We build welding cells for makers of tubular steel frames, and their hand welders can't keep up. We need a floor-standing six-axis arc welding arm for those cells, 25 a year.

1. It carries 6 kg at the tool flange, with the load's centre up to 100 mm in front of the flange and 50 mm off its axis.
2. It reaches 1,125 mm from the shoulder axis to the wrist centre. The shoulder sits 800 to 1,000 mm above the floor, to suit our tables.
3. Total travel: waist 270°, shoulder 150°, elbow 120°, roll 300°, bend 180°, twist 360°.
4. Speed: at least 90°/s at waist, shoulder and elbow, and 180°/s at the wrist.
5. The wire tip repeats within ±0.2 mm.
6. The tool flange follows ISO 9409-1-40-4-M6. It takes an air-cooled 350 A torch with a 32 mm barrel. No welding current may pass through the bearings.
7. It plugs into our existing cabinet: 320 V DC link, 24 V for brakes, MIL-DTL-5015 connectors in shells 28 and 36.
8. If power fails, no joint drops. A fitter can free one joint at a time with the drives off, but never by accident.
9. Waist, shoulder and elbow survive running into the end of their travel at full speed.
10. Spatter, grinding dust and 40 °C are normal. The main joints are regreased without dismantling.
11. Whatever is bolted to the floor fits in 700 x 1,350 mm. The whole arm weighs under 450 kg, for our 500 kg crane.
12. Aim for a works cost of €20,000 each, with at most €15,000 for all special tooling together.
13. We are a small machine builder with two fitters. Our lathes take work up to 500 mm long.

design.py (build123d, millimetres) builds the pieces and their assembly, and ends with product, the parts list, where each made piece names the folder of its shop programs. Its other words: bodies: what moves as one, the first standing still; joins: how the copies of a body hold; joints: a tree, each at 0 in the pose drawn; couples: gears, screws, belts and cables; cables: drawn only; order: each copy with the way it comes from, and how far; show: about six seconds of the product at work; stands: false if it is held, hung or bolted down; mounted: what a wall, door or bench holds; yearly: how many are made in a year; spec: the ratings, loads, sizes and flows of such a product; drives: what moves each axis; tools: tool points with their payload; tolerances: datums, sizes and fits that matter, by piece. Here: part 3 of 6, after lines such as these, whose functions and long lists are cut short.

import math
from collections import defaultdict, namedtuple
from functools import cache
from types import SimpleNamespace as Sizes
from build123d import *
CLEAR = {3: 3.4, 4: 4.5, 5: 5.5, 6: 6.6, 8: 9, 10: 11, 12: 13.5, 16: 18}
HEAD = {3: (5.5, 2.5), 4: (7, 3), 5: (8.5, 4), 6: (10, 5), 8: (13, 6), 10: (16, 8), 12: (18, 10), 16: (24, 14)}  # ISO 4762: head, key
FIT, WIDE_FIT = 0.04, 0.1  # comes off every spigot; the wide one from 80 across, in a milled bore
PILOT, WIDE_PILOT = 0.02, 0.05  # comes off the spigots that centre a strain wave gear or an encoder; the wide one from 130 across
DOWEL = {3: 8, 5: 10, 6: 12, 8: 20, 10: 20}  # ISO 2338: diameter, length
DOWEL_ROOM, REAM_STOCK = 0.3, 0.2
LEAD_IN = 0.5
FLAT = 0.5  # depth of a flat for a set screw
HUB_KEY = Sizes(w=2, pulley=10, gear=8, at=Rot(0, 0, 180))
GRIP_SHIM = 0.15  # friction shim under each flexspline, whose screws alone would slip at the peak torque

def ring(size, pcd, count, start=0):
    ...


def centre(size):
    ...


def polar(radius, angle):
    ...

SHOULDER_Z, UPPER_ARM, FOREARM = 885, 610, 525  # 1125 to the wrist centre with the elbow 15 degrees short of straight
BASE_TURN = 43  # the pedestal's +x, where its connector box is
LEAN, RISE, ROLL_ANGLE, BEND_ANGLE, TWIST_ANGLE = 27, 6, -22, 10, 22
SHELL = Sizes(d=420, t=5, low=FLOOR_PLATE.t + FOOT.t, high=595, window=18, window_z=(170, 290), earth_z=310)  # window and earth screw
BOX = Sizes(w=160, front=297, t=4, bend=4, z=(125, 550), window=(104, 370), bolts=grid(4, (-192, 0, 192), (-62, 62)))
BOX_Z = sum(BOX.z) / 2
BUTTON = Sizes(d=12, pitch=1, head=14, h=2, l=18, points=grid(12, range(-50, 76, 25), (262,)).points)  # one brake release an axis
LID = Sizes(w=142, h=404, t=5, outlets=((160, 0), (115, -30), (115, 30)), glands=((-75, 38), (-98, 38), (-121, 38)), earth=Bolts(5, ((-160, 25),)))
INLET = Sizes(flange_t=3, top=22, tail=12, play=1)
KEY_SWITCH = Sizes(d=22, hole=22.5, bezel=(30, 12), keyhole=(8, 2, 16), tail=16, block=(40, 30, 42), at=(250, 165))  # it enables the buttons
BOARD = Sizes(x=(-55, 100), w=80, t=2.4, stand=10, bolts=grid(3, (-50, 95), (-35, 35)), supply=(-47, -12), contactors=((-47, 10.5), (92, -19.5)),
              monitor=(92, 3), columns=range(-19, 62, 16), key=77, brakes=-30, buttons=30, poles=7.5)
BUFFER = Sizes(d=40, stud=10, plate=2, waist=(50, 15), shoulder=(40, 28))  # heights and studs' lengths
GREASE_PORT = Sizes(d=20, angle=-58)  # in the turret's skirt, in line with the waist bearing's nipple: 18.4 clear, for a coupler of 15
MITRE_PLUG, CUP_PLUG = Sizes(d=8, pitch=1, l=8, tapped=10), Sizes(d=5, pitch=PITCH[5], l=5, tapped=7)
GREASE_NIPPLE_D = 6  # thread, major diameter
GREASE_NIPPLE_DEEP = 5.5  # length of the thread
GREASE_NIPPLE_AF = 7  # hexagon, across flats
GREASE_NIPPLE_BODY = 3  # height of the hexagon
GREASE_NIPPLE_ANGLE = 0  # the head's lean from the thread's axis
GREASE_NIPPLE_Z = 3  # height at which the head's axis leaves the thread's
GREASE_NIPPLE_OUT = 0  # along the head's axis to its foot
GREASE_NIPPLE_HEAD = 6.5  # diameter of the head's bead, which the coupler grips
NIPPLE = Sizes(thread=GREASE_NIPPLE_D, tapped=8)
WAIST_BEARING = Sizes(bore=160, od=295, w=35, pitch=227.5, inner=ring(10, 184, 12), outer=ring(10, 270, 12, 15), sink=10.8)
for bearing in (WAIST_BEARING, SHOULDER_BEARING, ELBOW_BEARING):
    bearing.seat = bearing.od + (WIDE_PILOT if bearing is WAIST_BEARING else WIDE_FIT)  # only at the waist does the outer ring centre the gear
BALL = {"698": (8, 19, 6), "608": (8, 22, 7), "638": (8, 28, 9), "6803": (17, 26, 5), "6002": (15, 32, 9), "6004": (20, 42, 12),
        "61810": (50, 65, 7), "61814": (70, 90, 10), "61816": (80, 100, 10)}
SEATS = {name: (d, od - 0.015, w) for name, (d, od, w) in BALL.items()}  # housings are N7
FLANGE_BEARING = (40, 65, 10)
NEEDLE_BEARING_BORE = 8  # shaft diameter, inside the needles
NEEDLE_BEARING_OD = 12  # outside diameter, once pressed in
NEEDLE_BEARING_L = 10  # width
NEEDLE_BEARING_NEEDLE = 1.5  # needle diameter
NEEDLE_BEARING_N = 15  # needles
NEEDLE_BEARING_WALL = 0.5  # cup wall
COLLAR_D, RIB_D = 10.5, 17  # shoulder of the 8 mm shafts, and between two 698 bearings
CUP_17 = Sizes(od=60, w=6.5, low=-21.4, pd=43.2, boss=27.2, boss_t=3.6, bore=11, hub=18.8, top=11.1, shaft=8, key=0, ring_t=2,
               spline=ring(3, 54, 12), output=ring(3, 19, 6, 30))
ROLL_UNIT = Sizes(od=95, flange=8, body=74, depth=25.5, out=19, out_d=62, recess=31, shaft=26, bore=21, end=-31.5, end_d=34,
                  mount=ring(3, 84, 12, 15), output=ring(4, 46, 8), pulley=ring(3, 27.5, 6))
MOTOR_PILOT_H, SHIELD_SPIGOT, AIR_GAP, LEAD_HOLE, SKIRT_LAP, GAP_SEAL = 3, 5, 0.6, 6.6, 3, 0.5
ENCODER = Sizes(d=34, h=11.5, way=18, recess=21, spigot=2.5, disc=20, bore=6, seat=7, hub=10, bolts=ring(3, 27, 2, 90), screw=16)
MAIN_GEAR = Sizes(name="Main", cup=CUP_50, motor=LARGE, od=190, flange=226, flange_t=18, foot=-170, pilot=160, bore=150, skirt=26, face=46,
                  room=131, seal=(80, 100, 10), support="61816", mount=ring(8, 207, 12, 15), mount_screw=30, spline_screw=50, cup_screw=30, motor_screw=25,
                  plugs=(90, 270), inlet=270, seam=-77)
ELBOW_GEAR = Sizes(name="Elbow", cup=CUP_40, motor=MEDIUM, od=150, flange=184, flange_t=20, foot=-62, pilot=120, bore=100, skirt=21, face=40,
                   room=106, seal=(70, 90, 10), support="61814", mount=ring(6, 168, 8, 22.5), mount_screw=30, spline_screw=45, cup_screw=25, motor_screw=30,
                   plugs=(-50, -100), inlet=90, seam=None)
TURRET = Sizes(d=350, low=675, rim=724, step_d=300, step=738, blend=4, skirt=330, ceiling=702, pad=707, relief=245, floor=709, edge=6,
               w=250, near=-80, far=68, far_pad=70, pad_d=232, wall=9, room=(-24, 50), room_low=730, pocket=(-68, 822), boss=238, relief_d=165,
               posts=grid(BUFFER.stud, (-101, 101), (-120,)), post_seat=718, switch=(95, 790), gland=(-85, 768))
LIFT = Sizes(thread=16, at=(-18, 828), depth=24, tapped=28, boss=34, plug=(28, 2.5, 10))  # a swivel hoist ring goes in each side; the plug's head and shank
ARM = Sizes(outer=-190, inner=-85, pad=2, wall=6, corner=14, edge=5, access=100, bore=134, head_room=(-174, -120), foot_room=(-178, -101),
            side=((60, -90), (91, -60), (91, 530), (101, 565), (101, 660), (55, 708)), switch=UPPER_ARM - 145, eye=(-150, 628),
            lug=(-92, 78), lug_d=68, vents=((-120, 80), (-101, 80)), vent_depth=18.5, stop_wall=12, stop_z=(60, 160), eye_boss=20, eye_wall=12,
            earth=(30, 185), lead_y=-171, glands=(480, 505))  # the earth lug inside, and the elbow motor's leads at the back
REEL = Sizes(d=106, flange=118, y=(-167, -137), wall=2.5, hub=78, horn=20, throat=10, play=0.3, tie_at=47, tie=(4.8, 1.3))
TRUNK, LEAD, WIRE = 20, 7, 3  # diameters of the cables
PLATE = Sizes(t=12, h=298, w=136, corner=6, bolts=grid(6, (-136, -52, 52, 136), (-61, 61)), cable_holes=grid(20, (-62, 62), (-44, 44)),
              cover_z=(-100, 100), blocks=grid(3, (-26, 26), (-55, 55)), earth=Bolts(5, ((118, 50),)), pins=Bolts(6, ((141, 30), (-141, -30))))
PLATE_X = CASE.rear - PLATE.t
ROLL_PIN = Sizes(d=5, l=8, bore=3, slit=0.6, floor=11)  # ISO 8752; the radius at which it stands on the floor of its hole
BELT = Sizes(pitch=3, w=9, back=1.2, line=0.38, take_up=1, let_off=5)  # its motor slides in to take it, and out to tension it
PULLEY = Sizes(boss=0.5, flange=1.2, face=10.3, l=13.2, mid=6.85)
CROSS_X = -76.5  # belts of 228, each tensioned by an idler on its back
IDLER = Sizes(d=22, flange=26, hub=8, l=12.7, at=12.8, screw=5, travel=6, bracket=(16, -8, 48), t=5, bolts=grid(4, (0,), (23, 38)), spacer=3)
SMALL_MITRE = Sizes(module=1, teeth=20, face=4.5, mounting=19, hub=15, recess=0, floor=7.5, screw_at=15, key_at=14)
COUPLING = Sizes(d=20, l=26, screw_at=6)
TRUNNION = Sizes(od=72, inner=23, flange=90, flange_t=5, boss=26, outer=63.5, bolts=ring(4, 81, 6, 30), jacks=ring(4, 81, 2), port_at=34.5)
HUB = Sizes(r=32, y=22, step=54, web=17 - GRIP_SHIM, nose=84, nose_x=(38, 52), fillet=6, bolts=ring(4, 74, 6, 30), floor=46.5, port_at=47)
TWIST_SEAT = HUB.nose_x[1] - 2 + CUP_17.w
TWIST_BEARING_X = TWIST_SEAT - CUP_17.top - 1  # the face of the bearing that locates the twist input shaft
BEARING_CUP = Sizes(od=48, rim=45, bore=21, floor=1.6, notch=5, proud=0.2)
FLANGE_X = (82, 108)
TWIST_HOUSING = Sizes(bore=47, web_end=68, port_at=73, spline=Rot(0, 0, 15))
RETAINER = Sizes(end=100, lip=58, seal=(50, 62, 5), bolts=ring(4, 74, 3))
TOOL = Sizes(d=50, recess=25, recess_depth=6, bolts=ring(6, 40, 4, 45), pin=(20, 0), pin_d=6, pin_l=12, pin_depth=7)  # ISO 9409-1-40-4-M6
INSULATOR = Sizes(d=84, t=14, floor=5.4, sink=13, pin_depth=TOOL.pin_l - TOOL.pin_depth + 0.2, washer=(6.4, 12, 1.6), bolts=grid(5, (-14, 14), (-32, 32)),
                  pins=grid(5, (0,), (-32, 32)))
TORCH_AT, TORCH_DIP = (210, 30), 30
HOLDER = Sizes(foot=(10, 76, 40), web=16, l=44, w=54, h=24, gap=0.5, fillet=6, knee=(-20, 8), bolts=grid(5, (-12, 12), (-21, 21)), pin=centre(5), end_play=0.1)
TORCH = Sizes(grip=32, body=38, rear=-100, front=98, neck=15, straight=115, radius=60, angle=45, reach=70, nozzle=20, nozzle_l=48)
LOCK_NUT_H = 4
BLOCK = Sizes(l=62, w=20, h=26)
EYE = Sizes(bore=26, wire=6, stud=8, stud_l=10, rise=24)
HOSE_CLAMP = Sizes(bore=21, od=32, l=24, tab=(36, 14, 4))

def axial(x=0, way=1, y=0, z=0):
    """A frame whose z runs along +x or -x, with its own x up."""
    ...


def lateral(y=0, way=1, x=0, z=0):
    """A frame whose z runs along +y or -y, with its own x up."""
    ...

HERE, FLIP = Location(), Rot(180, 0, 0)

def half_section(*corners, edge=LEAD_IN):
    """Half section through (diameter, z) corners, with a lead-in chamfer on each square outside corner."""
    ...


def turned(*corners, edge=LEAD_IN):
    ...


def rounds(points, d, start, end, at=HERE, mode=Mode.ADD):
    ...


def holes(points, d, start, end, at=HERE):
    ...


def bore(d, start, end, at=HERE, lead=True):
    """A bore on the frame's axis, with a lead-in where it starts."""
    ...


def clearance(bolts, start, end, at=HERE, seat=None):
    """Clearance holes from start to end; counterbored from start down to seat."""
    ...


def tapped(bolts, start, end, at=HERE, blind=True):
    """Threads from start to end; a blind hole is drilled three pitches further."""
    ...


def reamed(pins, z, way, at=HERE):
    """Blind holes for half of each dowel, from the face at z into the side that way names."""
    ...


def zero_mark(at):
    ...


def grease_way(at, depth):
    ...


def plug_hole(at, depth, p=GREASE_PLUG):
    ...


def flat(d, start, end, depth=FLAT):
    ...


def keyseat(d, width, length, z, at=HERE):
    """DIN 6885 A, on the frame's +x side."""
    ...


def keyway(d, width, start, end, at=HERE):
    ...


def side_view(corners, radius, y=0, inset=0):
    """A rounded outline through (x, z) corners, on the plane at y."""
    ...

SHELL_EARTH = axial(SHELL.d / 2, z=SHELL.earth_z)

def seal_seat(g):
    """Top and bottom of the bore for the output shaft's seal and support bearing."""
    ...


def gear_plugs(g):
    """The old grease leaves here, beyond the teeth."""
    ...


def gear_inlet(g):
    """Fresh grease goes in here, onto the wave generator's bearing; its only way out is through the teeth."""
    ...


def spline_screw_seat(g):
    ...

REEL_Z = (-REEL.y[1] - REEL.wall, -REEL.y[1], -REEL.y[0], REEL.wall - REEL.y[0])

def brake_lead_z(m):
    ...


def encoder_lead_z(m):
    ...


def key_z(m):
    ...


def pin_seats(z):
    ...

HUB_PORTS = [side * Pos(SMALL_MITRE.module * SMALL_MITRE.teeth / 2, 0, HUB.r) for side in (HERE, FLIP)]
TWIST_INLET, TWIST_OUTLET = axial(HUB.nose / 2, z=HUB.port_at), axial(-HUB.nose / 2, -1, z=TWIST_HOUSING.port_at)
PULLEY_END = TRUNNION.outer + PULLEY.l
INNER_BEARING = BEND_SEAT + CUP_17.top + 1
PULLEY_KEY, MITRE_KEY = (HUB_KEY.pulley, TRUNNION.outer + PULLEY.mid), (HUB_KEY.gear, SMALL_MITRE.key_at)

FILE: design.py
TWIST_IDLER = Sizes(start=SMALL_MITRE.floor, collar=(SMALL_MITRE.mounting + BALL["608"][2], INNER_BEARING), end=PULLEY_END, flats=(10, 11), keys=(MITRE_KEY, PULLEY_KEY))
TWIST_INPUT = Sizes(start=SMALL_MITRE.floor, collar=(SMALL_MITRE.mounting + BALL["608"][2], TWIST_BEARING_X - BALL["638"][2]), end=TWIST_SEAT, flats=(10, 11),
                    keys=(MITRE_KEY, (HUB_KEY.gear, TWIST_SEAT - CUP_17.top / 2)))


def make_wrist_shaft(s):
    d = CUP_17.shaft
    with BuildPart() as shaft:
        turned((0, s.start), (d, s.start), (d, s.collar[0]), (COLLAR_D, s.collar[0]), (COLLAR_D, s.collar[1]), (d, s.collar[1]), (d, s.end), (0, s.end))
        flat(d, s.start, s.start + s.flats[0])
        flat(d, s.end - s.flats[1], s.end)
        for length, z in s.keys:
            keyseat(d, HUB_KEY.w, length, z, HUB_KEY.at)
    return shaft.part


def make_bend_housing():
    h, cup, (journal, _, width) = HUB, CUP_17, BALL["61810"]
    rear, face = h.nose_x
    side = TRUNNION.inner + width
    with BuildPart() as housing:
        with BuildSketch(Plane.XZ) as plan:
            Circle(h.r)
            Rectangle(rear, 2 * h.r, align=(Align.MIN, Align.CENTER))
            with Locations((rear, 0)):
                Rectangle(1, h.nose + 20, align=(Align.MIN, Align.CENTER))
            fillet([v for v in plan.vertices() if abs(v.X - rear) < 0.01 and abs(abs(v.Y) - h.r) < 0.01], h.fillet)
        extrude(amount=h.y, both=True)
        rounds([(0, 0)], h.nose, -h.r - 1, face, axial(), Mode.INTERSECT)
        rounds([(0, 0)], h.nose, rear, face, axial())
        rounds([(0, 0)], h.step, -TRUNNION.inner, TRUNNION.inner, lateral())
        with BuildPart(mode=Mode.ADD) as journals:
            rounds([(0, 0)], journal, -side, side, lateral())
            chamfer(journals.edges().filter_by(GeomType.CIRCLE), LEAD_IN)
        bore(cup.pd + 1.4, -side, -h.web, lateral(), lead=False)  # the bend flexspline turns with this housing
        rounds([(0, 0)], cup.bore - PILOT, -h.web, -h.web - 3, lateral())
        tapped(cup.output, -h.web, -h.web + 6, lateral())
        holes([max(cup.output.points, key=lambda p: p[1])], cup.output.size, -h.web, -h.web + 8, lateral())  # this one runs into the nose's bore
        bore(SEATS["608"][1], side, -5, lateral())
        bore(cup.od, face, h.floor, axial())  # it centres the twist circular spline, and has room for the heads of its screws
        bore(BEARING_CUP.od, h.floor, TWIST_BEARING_X - BEARING_CUP.proud, axial())
        bore(SEATS["638"][1], TWIST_BEARING_X - BEARING_CUP.proud, TWIST_INPUT.collar[1], axial())
        bore(SEATS["608"][1], TWIST_INPUT.collar[1], 0, axial())
        tapped(h.bolts, face, face - 9, axial())
        plug_hole(axial() * TWIST_INLET, (h.nose - BEARING_CUP.od) / 2 + 1, CUP_PLUG)
        for at in HUB_PORTS:
            plug_hole(at, h.r - SEATS["608"][1] / 2 + 1, MITRE_PLUG)
    return housing.part


def make_twist_bearing_cup():
    """The circular spline presses it on the locating bearing's outer ring; grease, and the key for the wave generator's set screws, pass through its notches."""
    c, start, end = BEARING_CUP, TWIST_BEARING_X, TWIST_SEAT - CUP_17.w
    with BuildPart() as cup:
        turned((c.bore, start), (c.od - WIDE_FIT, start), (c.od - WIDE_FIT, end), (c.rim, end), (c.rim, start + c.floor), (c.bore, start + c.floor))
        with Locations(*[Pos(0, 0, start + c.floor) * Rot(0, 0, turn) for turn in (0, 90)]):
            Box(2 * c.od, c.notch, c.od, align=(Align.CENTER, Align.CENTER, Align.MIN), mode=Mode.SUBTRACT)
    return cup.part


RETAINER_MARK, FLANGE_MARK = axial(-HUB.nose / 2, -1, z=RETAINER.end - 3), axial(-TOOL.d / 2, -1, z=RETAINER.end + 3)


def make_twist_housing():
    """With circular spline, flexspline, flange and retainer it makes a unit, which is slid over the wave generator while that is turned by hand."""
    t, start, end, spigot = TWIST_HOUSING, HUB.nose_x[1], FLANGE_X[0], FLANGE_BEARING[1] - FIT
    face = end - 2.3
    with BuildPart() as housing:
        turned((HUB.nose, start), (HUB.nose, face), (spigot, face), (spigot, end), (CUP_17.od, end), (CUP_17.od, t.web_end), (t.bore, t.web_end),
               (t.bore, TWIST_SEAT), (CUP_17.od, TWIST_SEAT), (CUP_17.od, start))
        clearance(HUB.bolts, start, face)
        tapped(CUP_17.spline, TWIST_SEAT, TWIST_SEAT + 7, t.spline)
        tapped(RETAINER.bolts, face, face - 11)
        plug_hole(TWIST_OUTLET, (HUB.nose - CUP_17.od) / 2 + 1, CUP_PLUG)
    return housing.part


def make_bearing_retainer():
    r, start, lip = RETAINER, FLANGE_X[0] - 2, FLANGE_X[0] + FLANGE_BEARING[2]
    with BuildPart() as retainer:
        turned((HUB.nose, start), (HUB.nose, r.end), (r.seal[1], r.end), (r.seal[1], r.end - r.seal[2]), (r.lip, r.end - r.seal[2]), (r.lip, lip),
               (FLANGE_BEARING[1], lip), (FLANGE_BEARING[1], start))
        for bolts in (HUB.bolts, r.bolts):
            clearance(bolts, start, r.end)
        zero_mark(RETAINER_MARK)
    return retainer.part


def make_flange_disc():
    """Between the twist flexspline and the tool flange; it clamps the bearing's inner ring."""
    start, end, pilot = TWIST_SEAT - CUP_17.low + GRIP_SHIM, FLANGE_X[0], CUP_17.bore - PILOT
    with BuildPart() as disc:
        turned((0, start - 3), (pilot, start - 3), (pilot, start), (FLANGE_BEARING[0] + 7, start), (FLANGE_BEARING[0] + 7, end), (pilot, end), (pilot, end + 3), (0, end + 3))
        clearance(CUP_17.output, start, end)
    return disc.part


def make_tool_flange():
    t, (ring_at, face), (seat, _, width) = TOOL, FLANGE_X, FLANGE_BEARING
    start = ring_at + GRIP_SHIM  # a second friction shim lies between it and the flange disc
    with BuildPart() as flange:  # ISO 9409-1-40-4-M6
        turned((0, start + 4), (CUP_17.bore, start + 4), (CUP_17.bore, start), (seat, start), (seat, ring_at + width), (t.d, ring_at + width), (t.d, face),
               (t.recess, face), (t.recess, face - t.recess_depth), (0, face - t.recess_depth))
        tapped(CUP_17.output, start, start + 8)
        tapped(t.bolts, face, face - 10.5)
        holes([t.pin], t.pin_d, face, face - t.pin_depth)
        holes([t.pin], t.pin_d - REAM_STOCK, face, face - t.pin_depth - 1)
        zero_mark(FLANGE_MARK)
    return flange.part


def make_insulator():
    i, spigot = INSULATOR, TOOL.recess - 2 * FIT
    with BuildPart() as disc:
        turned((0, -4), (spigot, -4), (spigot, 0), (i.d, 0), (i.d, i.t), (0, i.t))
        clearance(TOOL.bolts, i.t, 0)
        holes(TOOL.bolts.points, i.sink, i.t, i.floor)
        tapped(i.bolts, i.t, 0, blind=False)
        holes([TOOL.pin], TOOL.pin_d, 0, i.pin_depth)
        reamed(i.pins, i.t, -1)
    return disc.part


TORCH_FRAME = Pos(TORCH_AT[0], 0, TORCH_AT[1]) * Rot(0, TORCH_DIP, 0)  # on the torch's axis, in the middle of the clamp
HOLDER_X = FLANGE_X[1] + INSULATOR.t
HOLDER_FOOT = TORCH_FRAME.inverse() * axial(HOLDER_X)


def make_torch_holder():
    h, (foot_t, foot_w, foot_h) = HOLDER, HOLDER.foot
    seen = lambda x, z: tuple((TORCH_FRAME.inverse() * Pos(x, 0, z)).position)[::2]
    foot = [seen(HOLDER_X + x, z) for x, z in ((foot_t, foot_h / 2), (0, foot_h / 2), (0, -foot_h / 2), (foot_t, -foot_h / 2))]
    low, high = h.knee
    knees = [(way * h.l / 2, (z - TORCH_AT[1] + way * h.l / 2 * math.sin(math.radians(TORCH_DIP))) / math.cos(math.radians(TORCH_DIP))) for way, z in ((1, low), (-1, high))]
    root = seen(HOLDER_X + foot_t, high)
    with BuildPart() as holder:
        with BuildSketch(Plane.XZ) as web:
            with BuildLine():
                Polyline(*foot[:3], knees[0], (h.l / 2, -h.gap), (-h.l / 2, -h.gap), knees[1], root, close=True)
            make_face()
            fillet([v for v in web.vertices() if min(math.dist((v.X, v.Y), p) for p in (*knees, root)) < 0.01], h.fillet)
        extrude(amount=h.web / 2, both=True)
        extrude(side_view(foot, 0), foot_w / 2, both=True)
        with Locations((0, 0, -h.gap)):
            Box(h.l, h.w, h.h - h.gap, align=(Align.CENTER, Align.CENTER, Align.MAX))
        holes([(0, 0)], TORCH.grip, -h.l / 2, h.l / 2, axial())
        tapped(h.bolts, -h.gap, -14)
        clearance(INSULATOR.bolts, 0, foot_t, HOLDER_FOOT)
        reamed(INSULATOR.pins, 0, 1, HOLDER_FOOT)
        reamed(h.pin, -TORCH.grip / 2, -1)  # clocks the torch
    return holder.part


def make_torch_clamp():
    h = HOLDER
    with BuildPart() as clamp:
        with Locations((0, 0, h.gap)):
            Box(h.l, h.w, h.h - h.gap, align=(Align.CENTER, Align.CENTER, Align.MIN))
        holes([(0, 0)], TORCH.grip, -h.l / 2, h.l / 2, axial())
        clearance(h.bolts, h.gap, h.h)
    return clamp.part


# ================================================================ bought parts
def hexagon(across, start, end, mode=Mode.ADD):
    with BuildSketch(Plane.XY.offset(start)) as section:
        RegularPolygon(across / 2, 6, major_radius=False)
    extrude(section.sketch, end - start, mode=mode)


def make_cap_screw(d, length):
    head, key = HEAD[d]
    with BuildPart() as screw:
        turned((0, -length), (0.76 * d, -length), (d, 0.12 * d - length), (d, 0), (head, 0), (head, 0.9 * d), (head - 0.2 * d, d), (0, d), edge=0)
        hexagon(key, d, 0.5 * d, Mode.SUBTRACT)
    return screw.part


def make_button_screw(length):
    with BuildPart() as screw:
        turned((0, -length), (3.1, -length), (4, 0.5 - length), (4, 0), (7.6, 0), (7.6, 0.35), (6.4, 1.3), (3.8, 2.2), (0, 2.2), edge=0)
        hexagon(2.5, 2.2, 0.9, Mode.SUBTRACT)
    return screw.part


def make_countersunk_screw(length):
    with BuildPart() as screw:
        turned((0, -length), (3.2, -length), (4, 0.4 - length), (4, -2.48), (8.96, 0), (0, 0), edge=0)
        hexagon(2.5, 0, -1.8, Mode.SUBTRACT)
    return screw.part


def make_set_screw(d, length):
    with BuildPart() as screw:
        turned((0, -length), (0.76 * d, -length), (d, 0.12 * d - length), (d, 0), (0, 0), edge=0)
        hexagon(d / 2, 0, -0.45 * length, Mode.SUBTRACT)
    return screw.part


def make_sleeve(inside, outside, length, edge=0):
    """Washers, spacers and rotor rings."""
    with BuildPart() as sleeve:
        turned((inside, 0), (outside, 0), (outside, length), (inside, length), edge=edge)
    return sleeve.part


def make_grip_shim(cup):
    with BuildPart() as shim:
        turned((cup.bore + 0.2, 0), (cup.boss, 0), (cup.boss, GRIP_SHIM), (cup.bore + 0.2, GRIP_SHIM))
        clearance(cup.output, 0, GRIP_SHIM)
    return shim.part


def make_o_ring(inside, cord):
    with BuildPart() as o_ring:
        Torus((inside + cord) / 2, cord / 2)
    return o_ring.part


def make_needle_bearing_cup():
    with BuildPart() as cup:
        Cylinder(NEEDLE_BEARING_OD / 2, NEEDLE_BEARING_L)
        fillet(cup.edges().filter_by(GeomType.CIRCLE), 0.8 * NEEDLE_BEARING_WALL)  # drawn and rolled over
        Cylinder(NEEDLE_BEARING_OD / 2 - NEEDLE_BEARING_WALL, NEEDLE_BEARING_L - 2 * NEEDLE_BEARING_WALL, mode=Mode.SUBTRACT)
        Cylinder(NEEDLE_BEARING_BORE / 2 + 0.2 * NEEDLE_BEARING_NEEDLE, NEEDLE_BEARING_L, mode=Mode.SUBTRACT)  # the lips keep the cage in
    return Pos(0, 0, NEEDLE_BEARING_L / 2) * cup.part


def make_needle_bearing_needles():
    middle, room = (NEEDLE_BEARING_BORE + NEEDLE_BEARING_NEEDLE) / 2, NEEDLE_BEARING_L - 2 * NEEDLE_BEARING_WALL
    with BuildPart() as needles:
        Cylinder(middle + 0.25 * NEEDLE_BEARING_NEEDLE, room - 0.2)  # the cage
        Cylinder(middle - 0.2 * NEEDLE_BEARING_NEEDLE, room, mode=Mode.SUBTRACT)
        with PolarLocations(middle, NEEDLE_BEARING_N):
            Cylinder(NEEDLE_BEARING_NEEDLE / 2 - 0.01, room - 0.4 * NEEDLE_BEARING_NEEDLE - 0.6)
    return Pos(0, 0, NEEDLE_BEARING_L / 2) * needles.part


def make_dowel(d):
    with BuildPart() as pin:
        turned((0, 0), (d, 0), (d, DOWEL[d]), (0, DOWEL[d]), edge=d / 10)
    return pin.part


def make_circlip(c):
    inner, across = c.groove / 2, (c.gap + c.wide) / 2
    with BuildPart() as clip:
        with BuildSketch() as plan:
            with Locations((0, 0.2 * c.back)):
                Circle(inner + 0.8 * c.back)
            with Locations((-across, -0.6 * inner), (across, -0.6 * inner)):
                Rectangle(c.wide, inner + c.lug, align=(Align.CENTER, Align.MAX))
            Circle(inner + c.lug, mode=Mode.INTERSECT)
            Circle(inner, mode=Mode.SUBTRACT)
            Rectangle(c.gap, inner + 2 * c.lug, align=(Align.CENTER, Align.MAX), mode=Mode.SUBTRACT)
            fillet(plan.vertices(), 0.15 * c.back)
            down = math.sqrt((inner + c.lug - c.hole) ** 2 - across ** 2)
            with Locations((-across, -down), (across, -down)):
                Circle(c.hole / 2, mode=Mode.SUBTRACT)
        extrude(amount=c.t)
    return clip.part


def make_seal_sleeve(m):
    return make_sleeve(BALL[m.bearing][0], m.seal[0], m.shoulder + m.bearing_at, 0.3)


def make_spring_pin():
    p = ROLL_PIN
    with BuildPart() as pin:
        turned((p.bore, 0), (p.d - 0.6, 0), (p.d, 1), (p.d, p.l - 1), (p.d - 0.6, p.l), (p.bore, p.l), edge=0)
        Box(p.slit, p.d, p.l, align=(Align.CENTER, Align.MIN, Align.MIN), mode=Mode.SUBTRACT)
    return pin.part


def make_buffer(h, stud_l):
    b = BUFFER
    with BuildPart() as buffer:
        turned((0, -stud_l), (b.stud, -stud_l), (b.stud, 0), (b.d, 0), (b.d, h - b.plate), (b.d - 2 * b.plate, h), (0, h))
    return buffer.part


def make_grease_nipple_nipple():
    lean = math.radians(GREASE_NIPPLE_ANGLE)
    along = (math.sin(lean), 0, math.cos(lean))
    with BuildPart() as nipple:
        Cylinder(GREASE_NIPPLE_D / 2, GREASE_NIPPLE_DEEP, align=(Align.CENTER, Align.CENTER, Align.MAX))
        chamfer(nipple.edges().group_by(Axis.Z)[0], 0.6)
        with BuildSketch():
            RegularPolygon(GREASE_NIPPLE_AF / 2, 6, major_radius=False, rotation=30)  # a flat faces +x
        extrude(amount=GREASE_NIPPLE_BODY)
        with BuildSketch(Plane(origin=(0, 0, GREASE_NIPPLE_Z), x_dir=(along[2], 0, -along[0]), z_dir=(0, -1, 0))):  # half the head
            f = GREASE_NIPPLE_OUT
            Polygon((0, 0), (3, 0), (3, f), (2.45, f + 1.4), (2.45, f + 2.8), (GREASE_NIPPLE_HEAD / 2, f + 3.8), (GREASE_NIPPLE_HEAD / 2, f + 4.9), (1.6, f + 7.5), (0, f + 7.5), align=None)
        revolve(axis=Axis((0, 0, GREASE_NIPPLE_Z), along))
        with Locations(Plane(origin=(0, 0, GREASE_NIPPLE_Z), x_dir=(along[2], 0, -along[0]), z_dir=along).offset(GREASE_NIPPLE_OUT + 7.5)):
            Cylinder(1, 1, mode=Mode.SUBTRACT)
            with Locations((0, 0, -0.9)):
                Sphere(0.9)  # the ball that closes it
        with Locations((0, 0, -GREASE_NIPPLE_DEEP)):
            Cylinder(1.25, GREASE_NIPPLE_DEEP + GREASE_NIPPLE_Z, align=(Align.CENTER, Align.CENTER, Align.MIN), mode=Mode.SUBTRACT)
    return nipple.part


def make_lifting_plug():
    head, h, length = LIFT.plug
    with BuildPart() as plug:
        turned((0, -length), (LIFT.thread, -length), (LIFT.thread, 0), (head, 0), (head, h), (0, h))
        hexagon(8, h, -3, Mode.SUBTRACT)
    return plug.part


def make_key(width, length):
    with BuildPart() as key:
        with BuildSketch():
            SlotOverall(length, width)
        extrude(amount=width)
    return key.part


def race(size):
    return size[0] + 0.32 * (size[1] - size[0])


def make_inner_ring(size):
    return make_sleeve(size[0], race(size), size[2], 0.3)


def make_outer_ring(size):
    d, od, w = size
    lip = od - 0.25 * (od - d)
    with BuildPart() as outer:
        turned((race(size) + 0.1, 0.3), (lip, 0.3), (lip, 0), (od - 0.6, 0), (od, 0.3), (od, w - 0.3), (od - 0.6, w), (lip, w), (lip, w - 0.3),
               (race(size) + 0.1, w - 0.3), edge=0)
    return outer.part


def ball_row(size, play=0):
    d, od, w = size
    return Pos(0, 0, w / 2) * Torus(race(size) / 2 + 0.5, 0.1 * (od - d) + play)


def make_thin_inner_ring(size):
    """The row of balls is drawn as a bead on this ring."""
    return make_inner_ring(size) + ball_row(size)


def make_thin_outer_ring(size):
    return make_outer_ring(size) - ball_row(size, 0.05)


def make_roller_inner(d, pitch, w, bolts=None):
    """The row of crossed rollers is drawn as a ridge on this ring."""
    h = 0.28 * w
    with BuildPart() as inner:
        turned((d, 0), (pitch - 0.3, 0), (pitch - 0.3, w / 2 - h), (pitch - 0.3 + 2 * h, w / 2), (pitch - 0.3, w / 2 + h), (pitch - 0.3, w), (d, w), edge=0.6)
        if bolts:
            tapped(bolts, 0, w, blind=False)
    return inner.part


def roller_greaser(od, w):
    """Between two bolts; at the waist it faces the turret's port."""
    return Rot(0, 0, -GREASE_PORT.angle if od == WAIST_BEARING.od else 18) * axial(od / 2, z=w / 2)


def make_roller_outer(od, pitch, w, bolts=None, sink=0):
    h = 0.28 * w
    groove = [(od, w / 2 + 1.5), (od - 2, w / 2 + 1.5), (od - 2, w / 2 - 1.5), (od, w / 2 - 1.5)] if bolts and od != WAIST_BEARING.od else []  # for grease
    with BuildPart() as outer:
        turned((od, 0), (pitch, 0), (pitch, w / 2 - h), (pitch + 2 * h, w / 2), (pitch, w / 2 + h), (pitch, w), (od, w), *groove, edge=0.6)
        if bolts:
            clearance(bolts, w, 0, seat=w - sink)
            holes([(0, 0)], 2, 1, (pitch - od) / 2, roller_greaser(od, w))
        if od == WAIST_BEARING.od:
            grease_way(roller_greaser(od, w), NIPPLE.tapped + 2)
    return outer.part


def make_seal(size):
    # drawn as it sits, its lip spread to the shaft and its case pressed to the bore
    d, od, w = size
    lip, case = d + 0.3 * (od - d), od - 0.2 * (od - d)
    with BuildPart() as seal:
        turned((d + 1, 0), (od - 1, 0), (od, 0.5), (od, w - 0.5), (od - 1, w), (case, w), (case, 0.25 * w), (lip, 0.25 * w), (lip, 0.8 * w), (d + 1, 0.8 * w),
               (d, 0.65 * w), (d, 0.55 * w), (d + 1, 0.35 * w), edge=0)
    return seal.part


def make_circular_spline(cup):
    with BuildPart() as spline:  # the fine teeth are drawn as smooth faces
        turned((1.002 * cup.pd, 0), (cup.od, 0), (cup.od, cup.w), (1.002 * cup.pd, cup.w), edge=0.5)
        clearance(cup.spline, 0, cup.w)
    return spline.part


def make_flexspline(cup):
    d, t = 0.993 * cup.pd, 0.012 * cup.pd
    with BuildPart() as flex:
        turned((cup.bore, cup.low), (cup.boss, cup.low), (cup.boss, cup.low + t / 2), (d - 8 * t, cup.low + t / 2), (d - t, cup.low + 4 * t), (d - t, -t), (d, 0), (d, cup.w),
               (d - 3 * t, cup.w), (d - 3 * t, cup.low + 4.5 * t), (d - 9 * t, cup.low + 1.5 * t), (cup.boss, cup.low + 1.5 * t), (cup.boss, cup.low + cup.boss_t),
               (cup.bore, cup.low + cup.boss_t), edge=0.3)
        clearance(cup.output, cup.low, cup.low + cup.boss_t)
    return flex.part


def hub_screw_z(cup):
    return (cup.w + cup.top) / 2


def make_wave_generator(cup):
    d, balls, ball = 0.95 * cup.pd, 0.82 * cup.pd, 0.056 * cup.pd
    with BuildPart() as plug:
        turned((cup.shaft, 0), (d, 0), (d, cup.w - 0.3), (balls + ball, cup.w - 0.3), (balls + ball, cup.w / 2), (balls - ball, cup.w / 2), (balls - ball, cup.w - 0.3),
               (cup.hub, cup.w - 0.3), (cup.hub, cup.top), (cup.shaft, cup.top), edge=0.3)
        if cup.key:
            keyway(cup.shaft, cup.key, 0, cup.top)
        else:
            keyway(cup.shaft, HUB_KEY.w, 0, cup.top, HUB_KEY.at)
            for turn in (0, 90):
                holes([(0, 0)], 3, 0, cup.hub / 2, Rot(0, 0, turn) * axial(z=hub_screw_z(cup)))
    return plug.part


def make_roll_unit_housing():
    u = ROLL_UNIT
    with BuildPart() as case:
        turned((u.shaft + 0.4, -u.depth), (u.body, -u.depth), (u.body, 0), (u.od, 0), (u.od, u.flange), (u.body, u.flange), (u.body, u.out - 1),
               (u.out_d + 0.4, u.out - 1), (u.out_d + 0.4, 2), (u.shaft + 0.4, 2))
        clearance(u.mount, 0, u.flange)
    return case.part


def make_roll_unit_output():
    u = ROLL_UNIT
    with BuildPart() as output:
        turned((u.shaft + 0.4, 2.2), (u.out_d, 2.2), (u.out_d, u.out), (u.recess, u.out), (u.recess, u.out - 3), (u.shaft + 0.4, u.out - 3))
        tapped(u.output, u.out, u.out - 9, blind=False)
    return output.part


def make_roll_unit_input():
    u = ROLL_UNIT
    with BuildPart() as shaft:
        turned((u.bore, u.end), (u.end_d, u.end), (u.end_d, -u.depth - 0.3), (u.shaft, -u.depth - 0.3), (u.shaft, u.out + 1), (u.bore, u.out + 1))
        tapped(u.pulley, u.end, u.end + 5, blind=False)
    return shaft.part


def make_stator(m):
    with BuildPart() as stack:
        turned((m.gap, 0), (m.stator, 0), (m.stator, m.stack), (m.gap, m.stack))
        with Locations((0, 0, m.stack / 2)), PolarLocations(m.gap / 2, 12):
            Box(2.4, 1.5, m.stack, mode=Mode.SUBTRACT)
    return stack.part


def make_windings(m):
    outer, inner = m.stator - 2 * m.rim - 1, m.gap + 2.6
    with BuildPart() as windings:
        turned((inner, -m.winding), (outer, -m.winding), (outer, 0), (inner, 0), edge=1)
        turned((inner, m.stack), (outer, m.stack), (outer, m.stack + m.winding), (inner, m.stack + m.winding), edge=1)
    return windings.part


def make_rotor(m):
    return make_sleeve(m.hub, m.gap - 2 * AIR_GAP, m.stack + 4, 0.4)

def brake_disc(m):
    """Diameter and thickness of the friction disc, and diameter of its hub."""
    return 2 * math.hypot(*m.brake_bolts.points[0]) - 2 * m.brake_bolts.size - 2, round(m.brake_l / 6), m.brake_bore + 2 * m.brake_key + 1


def make_brake_body(m):
    """Coil body and armature plate, standing on three sleeves; drawn released."""
    _, disc, hub = brake_disc(m)
    low, recess = disc + 0.2, 0.7 * m.brake
    with BuildPart() as body:
        turned((hub + 1, low), (m.brake, low), (m.brake, low + 3), (m.brake - 2, low + 3), (m.brake - 2, low + 3.5), (m.brake, low + 3.5), (m.brake, m.brake_l),
               (recess, m.brake_l), (recess, m.brake_l - 0.8), (hub + 1, m.brake_l - 0.8))
        rounds(m.brake_bolts.points, 2 * m.brake_bolts.size - 0.5, 0, low + 1)
        clearance(m.brake_bolts, 0, m.brake_l)
    return body.part


def make_brake_disc(m):
    d, disc, hub = brake_disc(m)
    with BuildPart() as rotor:
        turned((m.brake_bore, 0), (hub, 0), (hub, 0.1), (d, 0.1), (d, disc + 0.1), (hub, disc + 0.1), (hub, m.brake_hub), (m.brake_bore, m.brake_hub), edge=0.3)
        keyway(m.brake_bore, m.brake_key, 0, m.brake_hub)
    return rotor.part


def make_encoder_body():
    e = ENCODER
    with BuildPart() as body:
        turned((e.recess, 0), (e.d, 0), (e.d, e.h), (e.hub + 0.6, e.h), (e.hub + 0.6, 6), (e.recess, 6))
        clearance(e.bolts, 0, e.h)
    return body.part


def make_encoder_disc():
    e = ENCODER
    with BuildPart() as disc:
        turned((e.bore, 1), (e.hub, 1), (e.hub, 4), (e.disc, 4), (e.disc, 5), (e.hub, 5), (e.hub, e.seat + 3), (CLEAR[3], e.seat + 3), (CLEAR[3], e.seat), (e.bore, e.seat), edge=0)
    return disc.part


def pulley_radius(teeth):
    return teeth * BELT.pitch / (2 * math.pi) - BELT.line


def make_pulley(teeth, hole, side=-1):
    """With one flange, on the side named, so that the belt slides on from the other."""
    p, d = PULLEY, 2 * pulley_radius(teeth)
    low, high = (p.boss + p.flange, p.l) if side < 0 else (p.boss, p.l - p.flange)
    rim = [(d + 4, p.boss), (d + 4, low), (d, low), (d, high)] if side < 0 else [(d, low), (d, high), (d + 4, high), (d + 4, p.l)]
    with BuildPart() as pulley:
        turned((hole, 0), (hole + 2.5, 0), (hole + 2.5, p.boss), *rim, (hole, p.l), edge=0)
        holes(ring(0, d - 0.7, teeth, 180 / teeth).points, 1.8, low, high)
        if hole == ROLL_UNIT.bore:
            clearance(ROLL_UNIT.pulley, 0, p.l, seat=5.2)
        else:
            keyway(hole, HUB_KEY.w, 0, p.l, HUB_KEY.at)
            holes([(0, 0)], 3, 0, d, axial(z=p.mid))
    return pulley.part


def belt_run(a, b, toothed):
    """From a to b, with the teeth on its right."""
    along = (b - a).normalized()
    out, tooth = Vector(-along.Y, along.X), ((0, 0), (0.5, -1.1), (1.4, -1.1), (1.9, 0))
    teeth = [a + along * (s + u) + out * v for s in range(9, int((b - a).length) - 9, BELT.pitch) for u, v in tooth]
    Polyline(a, *teeth * toothed, b)


def make_belt(teeth_1, teeth_2, span):
    """Its teeth are drawn on the free runs; round the pulleys they lie in the grooves."""
    r1, r2 = pulley_radius(teeth_1) + 0.02, pulley_radius(teeth_2) + 0.02
    lean = math.asin((r1 - r2) / span)
    out = Vector(math.sin(lean), math.cos(lean))
    with BuildPart() as belt:
        with BuildSketch(Plane.XY.offset(-BELT.w / 2)):
            for back, mode in ((BELT.back, Mode.ADD), (0, Mode.SUBTRACT)):
                a, b = out * (r1 + back), Vector(span, 0) + out * (r2 + back)
                c, d = Vector(b.X, -b.Y), Vector(a.X, -a.Y)
                with BuildLine():
                    belt_run(a, b, not back)
                    ThreePointArc(b, (span + r2 + back, 0), c)
                    belt_run(c, d, not back)
                    ThreePointArc(d, (-r1 - back, 0), a)
                make_face(mode=mode)
        extrude(amount=BELT.w)
    return belt.part


def make_wrist_belt(teeth):
    """The idler presses one run in."""
    r, span, bend = pulley_radius(teeth) + 0.02, -CROSS_X, IDLER.d / 2 + BELT.back + 0.02
    idler = Vector(span / 2, IDLER.at)
    dip = math.asin((r + bend) / idler.length) - math.atan2(idler.Y, idler.X)
    out = Vector(math.sin(dip), math.cos(dip))
    with BuildPart() as belt:
        with BuildSketch(Plane.XY.offset(-BELT.w / 2)):
            for back, mode in ((BELT.back, Mode.ADD), (0, Mode.SUBTRACT)):
                f, a, b = Vector(0, -r - back), out * (r + back), idler - out * (bend - back)
                c, d, e = (Vector(span - p.X, p.Y) for p in (b, a, f))
                with BuildLine():
                    belt_run(a, b, not back)
                    ThreePointArc(b, (idler.X, idler.Y - bend + back), c)
                    belt_run(c, d, not back)
                    ThreePointArc(d, (span + r + back, 0), e)
                    belt_run(e, f, not back)
                    ThreePointArc(f, (-r - back, 0), a)
                make_face(mode=mode)
        extrude(amount=BELT.w)
    return belt.part


def make_idler_roller():
    """Its two flanges guide the belt."""
    i, low, high = IDLER, PULLEY.flange, IDLER.l - PULLEY.flange
    with BuildPart() as roller:
        turned((i.hub + 0.1, 0.3), (i.flange, 0.3), (i.flange, low), (i.d, low), (i.d, high), (i.flange, high), (i.flange, i.l - 0.3), (i.hub + 0.1, i.l - 0.3), edge=0)
    return roller.part


def make_mitre(g, hole):
    """The cones' apex is at the origin; straight teeth, 20 degrees."""
    r = g.module * g.teeth / 2
    cone, virtual, press = r * math.sqrt(2), r * math.sqrt(2), math.radians(20)
    involute = lambda a: math.tan(a) - a

    def flank(height):
        angle = math.acos(min(1, virtual * math.cos(press) / (virtual + height)))
        half = (math.pi * g.module / 4 - 0.05 * g.module) / virtual + involute(press) - involute(angle)
        return r * math.tan(math.pi / 4 + math.atan(height / cone)), half * math.sqrt(2)

    side = [flank(h * g.module) for h in (-1.25, -0.5, 0.25, 1)]
    tooth = [(radius, -half) for radius, half in side] + side[::-1]
    outline = [polar(radius, math.degrees(half) + 360 * k / g.teeth) for k in range(g.teeth) for radius, half in tooth]
    toe, reach = (cone - g.face) * math.sqrt(2), 1.5 * g.module
    with BuildPart() as gear:
        for scale_at in (0.5, 1.15):
            with BuildSketch(Plane.XY.offset(r * scale_at)):
                Polygon(*[(x * scale_at, y * scale_at) for x, y in outline], align=None)
        loft(ruled=True)
        revolve(half_section((0, toe / 2 + reach), (toe - 2 * reach, toe / 2 + reach), (toe + 2 * reach, toe / 2 - reach), (2 * (r + reach), r - reach), (2 * (r - reach), r + reach),
                             (0, r + reach), edge=0), Axis.Z, mode=Mode.INTERSECT)
        turned((0, r), (g.hub, r), (g.hub, g.mounting - 0.5), (hole + 2.5, g.mounting - 0.5), (hole + 2.5, g.mounting), (0, g.mounting), edge=0)
        bore(hole, 0, g.mounting, lead=False)
        if g.recess:
            bore(g.recess, 0, g.floor, lead=False)
        keyway(hole, HUB_KEY.w, 0, g.mounting, HUB_KEY.at)
        holes([(0, 0)], 3, 0, g.hub, axial(z=g.screw_at))
    return gear.part


def make_coupling():
    c = COUPLING
    with BuildPart() as coupling:
        turned((8, 0), (c.d, 0), (c.d, c.l / 2 - 3), (c.d - 4, c.l / 2 - 3), (c.d - 4, c.l / 2 + 3), (c.d, c.l / 2 + 3), (c.d, c.l), (8, c.l))
        keyway(8, HUB_KEY.w, 0, c.l, HUB_KEY.at)
        for z in (c.screw_at, c.l - c.screw_at):
            holes([(0, 0)], 3, 0, c.d, axial(z=z))
    return coupling.part


def make_socket(p, key=None):
    with BuildPart() as socket:
        turned((0, -p.tail), (p.thread, -p.tail), (p.thread, 0), (p.flange, 0), (p.flange, 3), (p.barrel, 3), (p.barrel, p.top), (0.7 * p.barrel, p.top),
               (0.7 * p.barrel, p.top - 6), (0, p.top - 6), edge=0)
        if key is not None:
            rounds([polar(0.35 * p.barrel, key)], 3, p.top - 6, p.top - 1)
    return socket.part


def make_cabinet_connector(c):
    i = INLET
    with BuildPart() as connector:
        with BuildSketch():
            RectangleRounded(c.flange, c.flange, 5)
        extrude(amount=i.flange_t)
        turned((0, -i.tail), (c.rear, -i.tail), (c.rear, 1), (c.barrel, 1), (c.barrel, i.top), (c.barrel - 6, i.top), (c.barrel - 6, 8), (0, 8), edge=0)
        clearance(c.bolts, 0, i.flange_t)
    return connector.part


def make_release_button():
    b = BUTTON
    with BuildPart() as button:
        turned((0, -b.l), (b.d - 2, -b.l), (b.d - 2, 6 - b.l), (b.d, 6 - b.l), (b.d, 0), (b.head, 0), (b.head, b.h), (b.d - 3, b.h), (b.d - 3, b.h - 0.5), (0, b.h - 0.5), edge=0)
    return button.part


def make_key_switch_head():
    k, (bezel, h) = KEY_SWITCH, KEY_SWITCH.bezel
    with BuildPart() as head:  # drawn with its key taken out
        turned((0, -k.tail), (k.d, -k.tail), (k.d, 0), (bezel, 0), (bezel, h - 2), (bezel - 4, h), (0, h))
        with Locations((0, 0, h)):
            Box(*k.keyhole, mode=Mode.SUBTRACT)
    return head.part


def make_key_switch_block():
    """Its collar screws onto the head, and clamps the wall."""
    k = KEY_SWITCH
    with BuildPart() as block:
        with Locations((0, 0, -BOX.t)):
            Box(*k.block, align=(Align.CENTER, Align.CENTER, Align.MAX))
        bore(k.d, -BOX.t, -k.tail - 2)
    return block.part


def make_hose_clamp():
    """A balancer may be hooked to its tab."""
    c, (reach, w, t) = HOSE_CLAMP, HOSE_CLAMP.tab
    with BuildPart() as clamp:
        Cylinder(c.od / 2, c.l)
        Box(reach, t, w, align=(Align.MIN, Align.CENTER, Align.CENTER))
        bore(c.bore, -c.l, c.l, lead=False)
        holes([(0, 0)], w / 2, -t, t, lateral(x=reach - w / 2))
    return clamp.part


def plug_tail(p):
    return p.h - p.body / 2 - 1


def make_plug(p, angled=True):
    """Drawn mated, from the socket's seat."""
    with BuildPart() as plug:
        turned((p.barrel, 4), (p.nut, 4), (p.nut, p.top + 4), (p.body - 3, p.top + 4), (p.body - 3, p.top + 6), (p.body, p.top + 6), (p.body, p.h - 2), (p.body - 4, p.h),
               (0, p.h), (0, p.top), (p.barrel, p.top), edge=0.6)
        if angled:
            rounds([(0, 0)], p.body - 3, 0, p.arm, axial(z=plug_tail(p)))
    return plug.part


def make_earth_lug():
    with BuildPart() as lug:
        with BuildSketch():
            Circle(5)
            Rectangle(18, 5, align=(Align.MIN, Align.CENTER))
            Circle(2.65, mode=Mode.SUBTRACT)
        extrude(amount=1)
        rounds([(2.5, 0)], 5, 9, 18, axial())
    return lug.part


def make_cable_tie():
    # drawn closed round the reel's flanges and the leads, without its head
    (w, t), low, high, inner, outer = REEL.tie, REEL_Z[0], REEL_Z[-1], REEL.tie_at, REEL.d / 2 + LEAD
    with BuildPart() as tie:
        with BuildSketch(Plane.XZ), Locations(((inner + outer) / 2, (low + high) / 2)):
            RectangleRounded(outer - inner + 2 * t, high - low + 2 * t, t)
            Rectangle(outer - inner, high - low, mode=Mode.SUBTRACT)
        extrude(amount=w / 2, both=True)
    return tie.part


def make_grommet():
    # drawn as it sits, squeezed in its hole and without its inner lip
    with BuildPart() as grommet:
        turned((4, -2.4), (LEAD_HOLE, -2.4), (LEAD_HOLE, 0), (9, 0), (9, 1.5), (4, 1.5), edge=0)
    return grommet.part


def make_gland():
    with BuildPart() as gland:
        turned((7, -8), (12, -8), (12, 5.5), (16.8, 5.5), (16.8, 17), (12, 22), (7, 22), edge=0)
        hexagon(15, 0, 3.5)
        bore(7, -8, 22, lead=False)
    return gland.part


def make_switch(s):
    """The sensing face is at z = 0."""
    with BuildPart() as switch:
        turned((0, 0), (s.d - 1, 0), (s.d, 0.5), (s.d, s.l - 4), (s.d - 3, s.l - 4), (s.d - 3, s.l), (0, s.l), edge=0)
    return switch.part


def make_lock_nut(s):
    with BuildPart() as nut:
        hexagon(s.nut, 0, LOCK_NUT_H)
        bore(s.d, 0, LOCK_NUT_H, lead=False)
    return nut.part


def make_terminal_block():
    b = BLOCK
    with BuildPart() as block:
        Box(b.l, b.w, 4, align=(Align.CENTER, Align.CENTER, Align.MIN))
        Box(b.l - 20, b.w, b.h, align=(Align.CENTER, Align.CENTER, Align.MIN))
        with Locations((0, 0, b.h)), GridLocations(5, 10, 8, 2):
            Box(3, 4, 6, mode=Mode.SUBTRACT)
        holes([(x, 0) for x, y in PLATE.blocks.points if y > 0], CLEAR[3], 0, 4)
    return block.part


def make_cable_eye():
    e = EYE  # the ring opens to take the hose; its hinge and catch are left off
    with BuildPart() as eye:
        turned((0, -e.stud_l), (e.stud, -e.stud_l), (e.stud, 0), (e.stud + 6, 0), (e.stud + 6, 3), (e.stud, e.rise - e.bore / 2 - 2), (0, e.rise - e.bore / 2 - 2), edge=0)
        with Locations(axial(z=e.rise)):
            Torus((e.bore + e.wire) / 2, e.wire / 2)
    return eye.part


NECK_END = Pos(TORCH.straight, 0, -TORCH.radius) * Rot(0, TORCH.angle, 0) * Pos(0, 0, TORCH.radius)


def make_torch_body():
    t, half = TORCH, (HOLDER.l + HOLDER.end_play) / 2
    with BuildPart() as body:
        turned((0, t.rear), (t.body - 6, t.rear), (t.body, t.rear + 6), (t.body, t.rear + 30), (t.body - 3, t.rear + 36), (t.body - 3, -half), (t.grip, -half), (t.grip, half),
               (t.body, half), (t.body + 4, half + 25), (t.body + 4, t.front - 16), (t.body - 10, t.front), (0, t.front), edge=0)
        reamed(HOLDER.pin, t.grip / 2, -1, axial(way=-1))
    return body.part


def make_torch_neck():
    t = TORCH
    with BuildPart() as neck:
        with BuildLine():
            Line((t.front, 0, 0), (t.straight, 0, 0))
            TangentArc((t.straight, 0, 0), NECK_END.position, tangent=(1, 0, 0))
            Line(NECK_END.position, (NECK_END * Pos(t.reach - t.nozzle_l, 0, 0)).position)
        with BuildSketch(Plane.YZ.offset(t.front)):
            Circle(t.neck / 2)
        sweep()
    return neck.part


def make_torch_nozzle():
    """Gas nozzle, contact tip and the wire's stick-out."""
    t = TORCH
    with BuildPart() as nozzle:
        turned((0, 0), (t.nozzle, 0), (t.nozzle, t.nozzle_l - 14), (t.nozzle - 4, t.nozzle_l), (t.nozzle - 7, t.nozzle_l), (t.nozzle - 4, 14), (6, 14), (6, t.nozzle_l - 2),
               (1.2, t.nozzle_l - 2), (1.2, t.nozzle_l + 15), (0, t.nozzle_l + 15), edge=0)
    return nozzle.part


def make_hose_plug():
    with BuildPart() as plug:
        turned((0, 0), (26, 0), (36, 50), (36, 80), (48, 80), (48, 105), (30, 105), (30, 115), (0, 115), edge=1)
    return plug.part


# ================================================================ where each copy stands, and how it gets there
BASE = Rot(0, 0, BASE_TURN)
ARM_FRAME = Pos(0, 0, SHOULDER_Z) * Rot(0, LEAN, 0)
FORE = ARM_FRAME * Pos(0, 0, UPPER_ARM) * Rot(0, -LEAN - RISE, 0)
ROLL = FORE * Rot(ROLL_ANGLE, 0, 0)
WRIST = ROLL * Pos(FOREARM, 0, 0)
BEND = WRIST * Rot(0, -BEND_ANGLE, 0)
FLANGE = BEND * Rot(TWIST_ANGLE, 0, 0)

PLACES, BODIES, JOINS, JOINTS, COUPLES, CABLES = defaultdict(list), defaultdict(list, base=[]), [], [], [], []


def point(frame, x=0, y=0, z=0):
    return [round(v, 3) for v in (frame * Pos(x, y, z)).position]


def heading(frame, x=0, y=0, z=1):
    return [round(v, 6) for v in ((frame * Pos(x, y, z)).position - frame.position).normalized()]


def up(frame, z, way=1):
    return frame * Pos(0, 0, z) * (FLIP if way < 0 else HERE)


def placed(name, shape):
    return [at * shape for at in PLACES[name]]


def copy(name, body, at, join=None, to=None):
    PLACES[name].append(at)
    label = f"{name}-{len(PLACES[name])}"
    BODIES[body].append(label)
    if join:
        JOINS.append([label, to, join])
    return label


class Bench(list):
    """The steps in which one group is put together."""

    def put(self, labels, at, way=1, travel=700):
        self.append({"put": labels, "from": heading(at, z=way), "travel": travel} if self else {"put": labels})
        return labels

    def fit(self, name, body, at, way=1, join=None, to=None, travel=700):
        return self.put([copy(name, body, at, join, to)], at, way, travel)[0]

    def add(self, name, steps, at, way=1, travel=700):
        first = not self
        self.append({"group": name, "steps": steps})
        self.append({"put": ["@" + name]} if first else {"put": ["@" + name], "from": heading(at, z=way), "travel": travel})

    def screw(self, bolts, length, body, at, z, way=1, kind="Screw", travel=700):
        """Screws whose heads bear at z, on the side that way names."""
        labels = [copy(f"{kind} M{bolts.size}x{length}", body, up(at * Pos(x, y), z, way)) for x, y in bolts.points]
        return self.put(labels, at, way, travel)

    def dowels(self, pins, body, to, at, z, way=1):
        """Pressed into the copy to (m6 in H7); half of each stands out of the face at z, on the side that way names."""
        length = DOWEL[pins.size]
        return self.put([copy(f"Dowel {pins.size}x{length}", body, at * Pos(x, y, z - length / 2), "press", to) for x, y in pins.points], at, way)

    def set_screw(self, body, at, z, shaft, length=4, flat_depth=FLAT):
        seat = at * axial(shaft / 2 - flat_depth + length, z=z)
        return self.fit(f"Set screw M3x{length}", body, seat, travel=150)

    def key(self, body, at, length, z, shaft=8):
        """A tight fit (P9) in shaft and hub."""
        return self.fit(f"Key {HUB_KEY.w}x{length}", body, at * HUB_KEY.at * axial(shaft / 2 - 0.6 * HUB_KEY.w, z=z), travel=150)

    def wrist_wave_generator(self, name, body, at):
        self.key(body, at, HUB_KEY.gear, CUP_17.top / 2)
        wave = self.fit(name, body, at, -1)
        for turn, flat_depth in ((0, FLAT), (90, 0)):
            self.set_screw(body, at * Rot(0, 0, turn), hub_screw_z(CUP_17), CUP_17.shaft, 5, flat_depth)
        return wave

    def switch(self, s, body, at, wall, way=-1):
        """Screwed in until the gap is right, and locked by a nut on the wall."""
        self.fit(f"Proximity switch M{s.d}", body, at, way)
        self.fit(f"Switch nut M{s.d}", body, wall)

    def bearing(self, size, at, way, inner, outer):
        """inner, outer: the body of each ring and the copy that it is pressed on or in."""
        rings = [copy(f"Bearing {size} {side} ring", body, at, "press" if seat else None, seat) for side, (body, seat) in (("inner", inner), ("outer", outer))]
        return self.put(rings, at, way)

    def cross_pins(self, body, at, z, tube):
        for seat in pin_seats(z):
            self.fit("Spring pin", body, at * seat, 1, "press", tube, 150)


def hinge(name, on, moves, at, limits=None, way=1):
    JOINTS.append({"name": name, "type": "hinge", "on": on, "moves": moves, "at": point(at), "axis": heading(at, z=way), **({"range": limits} if limits else {})})


def via(body, frame, at, along=None):
    return [body, point(frame, *at), *([heading(frame, *along)] if along else [])]


def cable(d, finish, *through):
    CABLES.append({"d": d, "finish": finish, "through": list(through)})


def build_motor(m, at, fixed, moving, turn=0):
    """Returns the steps, and the stator, rotor and shaft."""
    b, r, rear, spin, n = Bench(), Bench(), Bench(), at * Rot(0, 0, turn), m.name
    housing = b.fit(f"{n} motor housing", fixed, at)
    stator = copy(f"{n} stator", fixed, up(at, m.stack_at), "glue", housing)
    b.put([stator, copy(f"{n} windings", fixed, up(at, m.stack_at))], at)
    shaft = r.fit(f"{n} motor shaft", moving, spin)
    rotor = r.fit(f"{n} rotor", moving, up(spin, m.stack_at - 2), join="glue", to=shaft)
    r.bearing(m.bearing, up(at, m.bearing_at), -1, (moving, shaft), (fixed, housing))
    b.add(f"{moving} shaft", r, at)
    shield = rear.fit(f"{n} motor shield", fixed, at)
    rear.fit(f"{n} motor shim", fixed, up(at, m.rear_bearing + BALL[m.bearing][2]), -1)
    rear.bearing(m.bearing, up(at, m.rear_bearing), -1, (moving, shaft), (fixed, shield))
    b.add(f"{moving} shield", rear, at)  # pressed on by a sleeve on the bearing's inner ring, with the shaft's tip on the anvil
    b.screw(m.shield_bolts, m.shield_screw, fixed, at, m.shield_floor)
    b.fit(f"Key {m.brake_key}x{m.brake_key_l}", moving, spin * axial(m.brake_bore / 2 - 0.6 * m.brake_key, z=m.brake_at + m.brake_hub / 2))
    b.put([copy(f"{n} brake", fixed, up(at, m.brake_at)), copy(f"{n} brake disc", moving, up(spin, m.brake_at))], at)
    b.fit(f"Circlip {m.brake_bore}", moving, up(spin, m.clip_at), 1, "snap", shaft)
    cover = b.fit(f"{n} brake cover", fixed, at)
    b.fit("Grommet", fixed, at * axial(m.cover / 2, z=brake_lead_z(m)), join="press", to=cover)
    b.screw(m.brake_bolts, m.brake_screw, fixed, at, m.encoder_at)
    b.put([copy("Encoder", fixed, up(at, m.encoder_at)), copy("Encoder disc", moving, up(spin, m.encoder_at))], at)
    b.screw(ENCODER.bolts, ENCODER.screw, fixed, at, m.encoder_at + ENCODER.h)
    b.screw(centre(3), 8, moving, spin, m.encoder_at + ENCODER.seat + 3)
    cap = b.fit(f"{n} encoder cap", fixed, at)
    b.screw(m.cap_bolts, m.cap_screw, fixed, at, m.encoder_at + m.cap_l)
    if m.seal:
        b.fit(f"{n} seal sleeve", moving, up(spin, -m.shoulder), -1)
        b.fit("Seal {}x{}x{}".format(*m.seal), fixed, up(at, m.seal[2] - MOTOR_PILOT_H, -1), 1, "press", housing)  # its lip faces the grease
        b.fit("Power socket", fixed, motor_socket(m, at, "power"))
        b.fit("Encoder socket", fixed, motor_socket(m, at, "encoder"))
    else:
        b.fit("Grommet", fixed, at * axial(m.od / 2, z=m.socket_at), join="press", to=housing)
        b.fit("Grommet", fixed, at * axial(-m.cap / 2, -1, z=encoder_lead_z(m)), join="press", to=cap)
    return b, stator, rotor, shaft


def motor_socket(m, at, which):
    """Its x is where the plug's cable leaves: toward the flange, the encoder's a little aside."""
    if which == "power":
        return at * axial(m.od / 2 - 1.5, z=m.socket_at) * Rot(0, 0, 180)
    return at * axial(m.cap / 2 - 1.5, z=encoder_lead_z(m)) * Rot(0, 0, 165)


def build_drive(b, joint, g, s, at, out, fixed, moving, motor_turn=0):
    """Gear housing, cup set and motor of one main axis, onto the output shaft that is already there."""
    cup, m, rotor_body, n = g.cup, g.motor, f"{joint} rotor", g.name
    top, low = seal_seat(g)
    plugged = Bench()
    housing = plugged.fit(f"{n} gear housing", fixed, at)
    for port in gear_plugs(g):
        plugged.fit("Screw plug", fixed, at * port)
    b.add(f"{joint} gear housing", plugged, at)
    b.bearing(g.support, up(at, low), 1, (moving, s), (fixed, housing))
    b.screw(g.mount, g.mount_screw, fixed, at, g.foot + g.flange_t)
    b.fit("Seal {}x{}x{}".format(*g.seal), fixed, up(at, top - g.seal[2]), 1, "press", housing)
    b.fit(f"{n} friction shim", moving, up(out, cup.low - GRIP_SHIM))
    flex = b.fit(f"{n} flexspline", moving, out)
    b.fit(f"{n} clamp ring", moving, up(out, cup.low + cup.boss_t))
    b.screw(cup.output, g.cup_screw, moving, out, cup.low + cup.boss_t + cup.ring_t)
    b.fit(f"{n} circular spline", fixed, at)
    at = at * Rot(0, 0, motor_turn)
    face = up(at, g.face)
    unit, stator, rotor, shaft = build_motor(m, face, fixed, rotor_body)
    unit.fit(f"Key {m.key}x{m.key_l}", rotor_body, face * axial(m.tip / 2 - 0.6 * m.key, z=key_z(m)))
    unit.fit(f"{n} motor adapter", fixed, at, -1)
    unit.fit("Screw plug", fixed, at * gear_inlet(g))
    unit.screw(m.mount, g.motor_screw, fixed, face, m.flange_t, travel=300)
    wave = unit.fit(f"{n} wave generator", rotor_body, at, -1)
    unit.fit(f"End washer M{m.end_screw}", rotor_body, up(at, 0, -1))
    unit.screw(centre(m.end_screw), 4 * m.end_screw - 8, rotor_body, at, -2, -1)
    b.add(f"{joint} motor", unit, at)
    b.screw(cup.spline, g.spline_screw, fixed, at, spline_screw_seat(g))
    for which in ("power", "encoder"):
        b.fit(f"{which.capitalize()} plug", fixed, motor_socket(m, face, which), travel=40 if joint == "waist" else 200)
    hinge(rotor_body, fixed, rotor_body, at, way=JOINT_WAY[joint])
    COUPLES.append({"follows": rotor_body, "drive": joint, "ratio": -160, "between": [wave, flex], "unit": True})
    return [stator, rotor], face


JOINT_WAY = {"waist": -1, "shoulder": 1, "elbow": -1}
WAIST_DRIVE = Pos(0, 0, SHELL.high + MAIN_GEAR.foot) * FLIP
SHOULDER_DRIVE = lateral(TURRET.far_pad - MAIN_GEAR.foot)
ELBOW_DRIVE = lateral(ARM.outer + ELBOW_GEAR.foot, -1)
LID_FRAME = BASE * axial(BOX.front, z=BOX_Z)
DRUM_FRAME = ARM_FRAME * lateral(ARM.outer, -1)
PLATE_FRAME = FORE * axial(PLATE_X)
PLATE_EARTH_FRAME = up(PLATE_FRAME * Pos(*PLATE.earth.points[0]) * Rot(0, 0, 180), 0, -1)
EARTH_FRAME = up(LID_FRAME * Pos(*LID.earth.points[0]), 0, -1)
SHELL_EARTH_FRAME = BASE * SHELL_EARTH * Rot(0, 0, 90)
BOARD_FRAME = up(LID_FRAME, -BOARD.stand, -1)
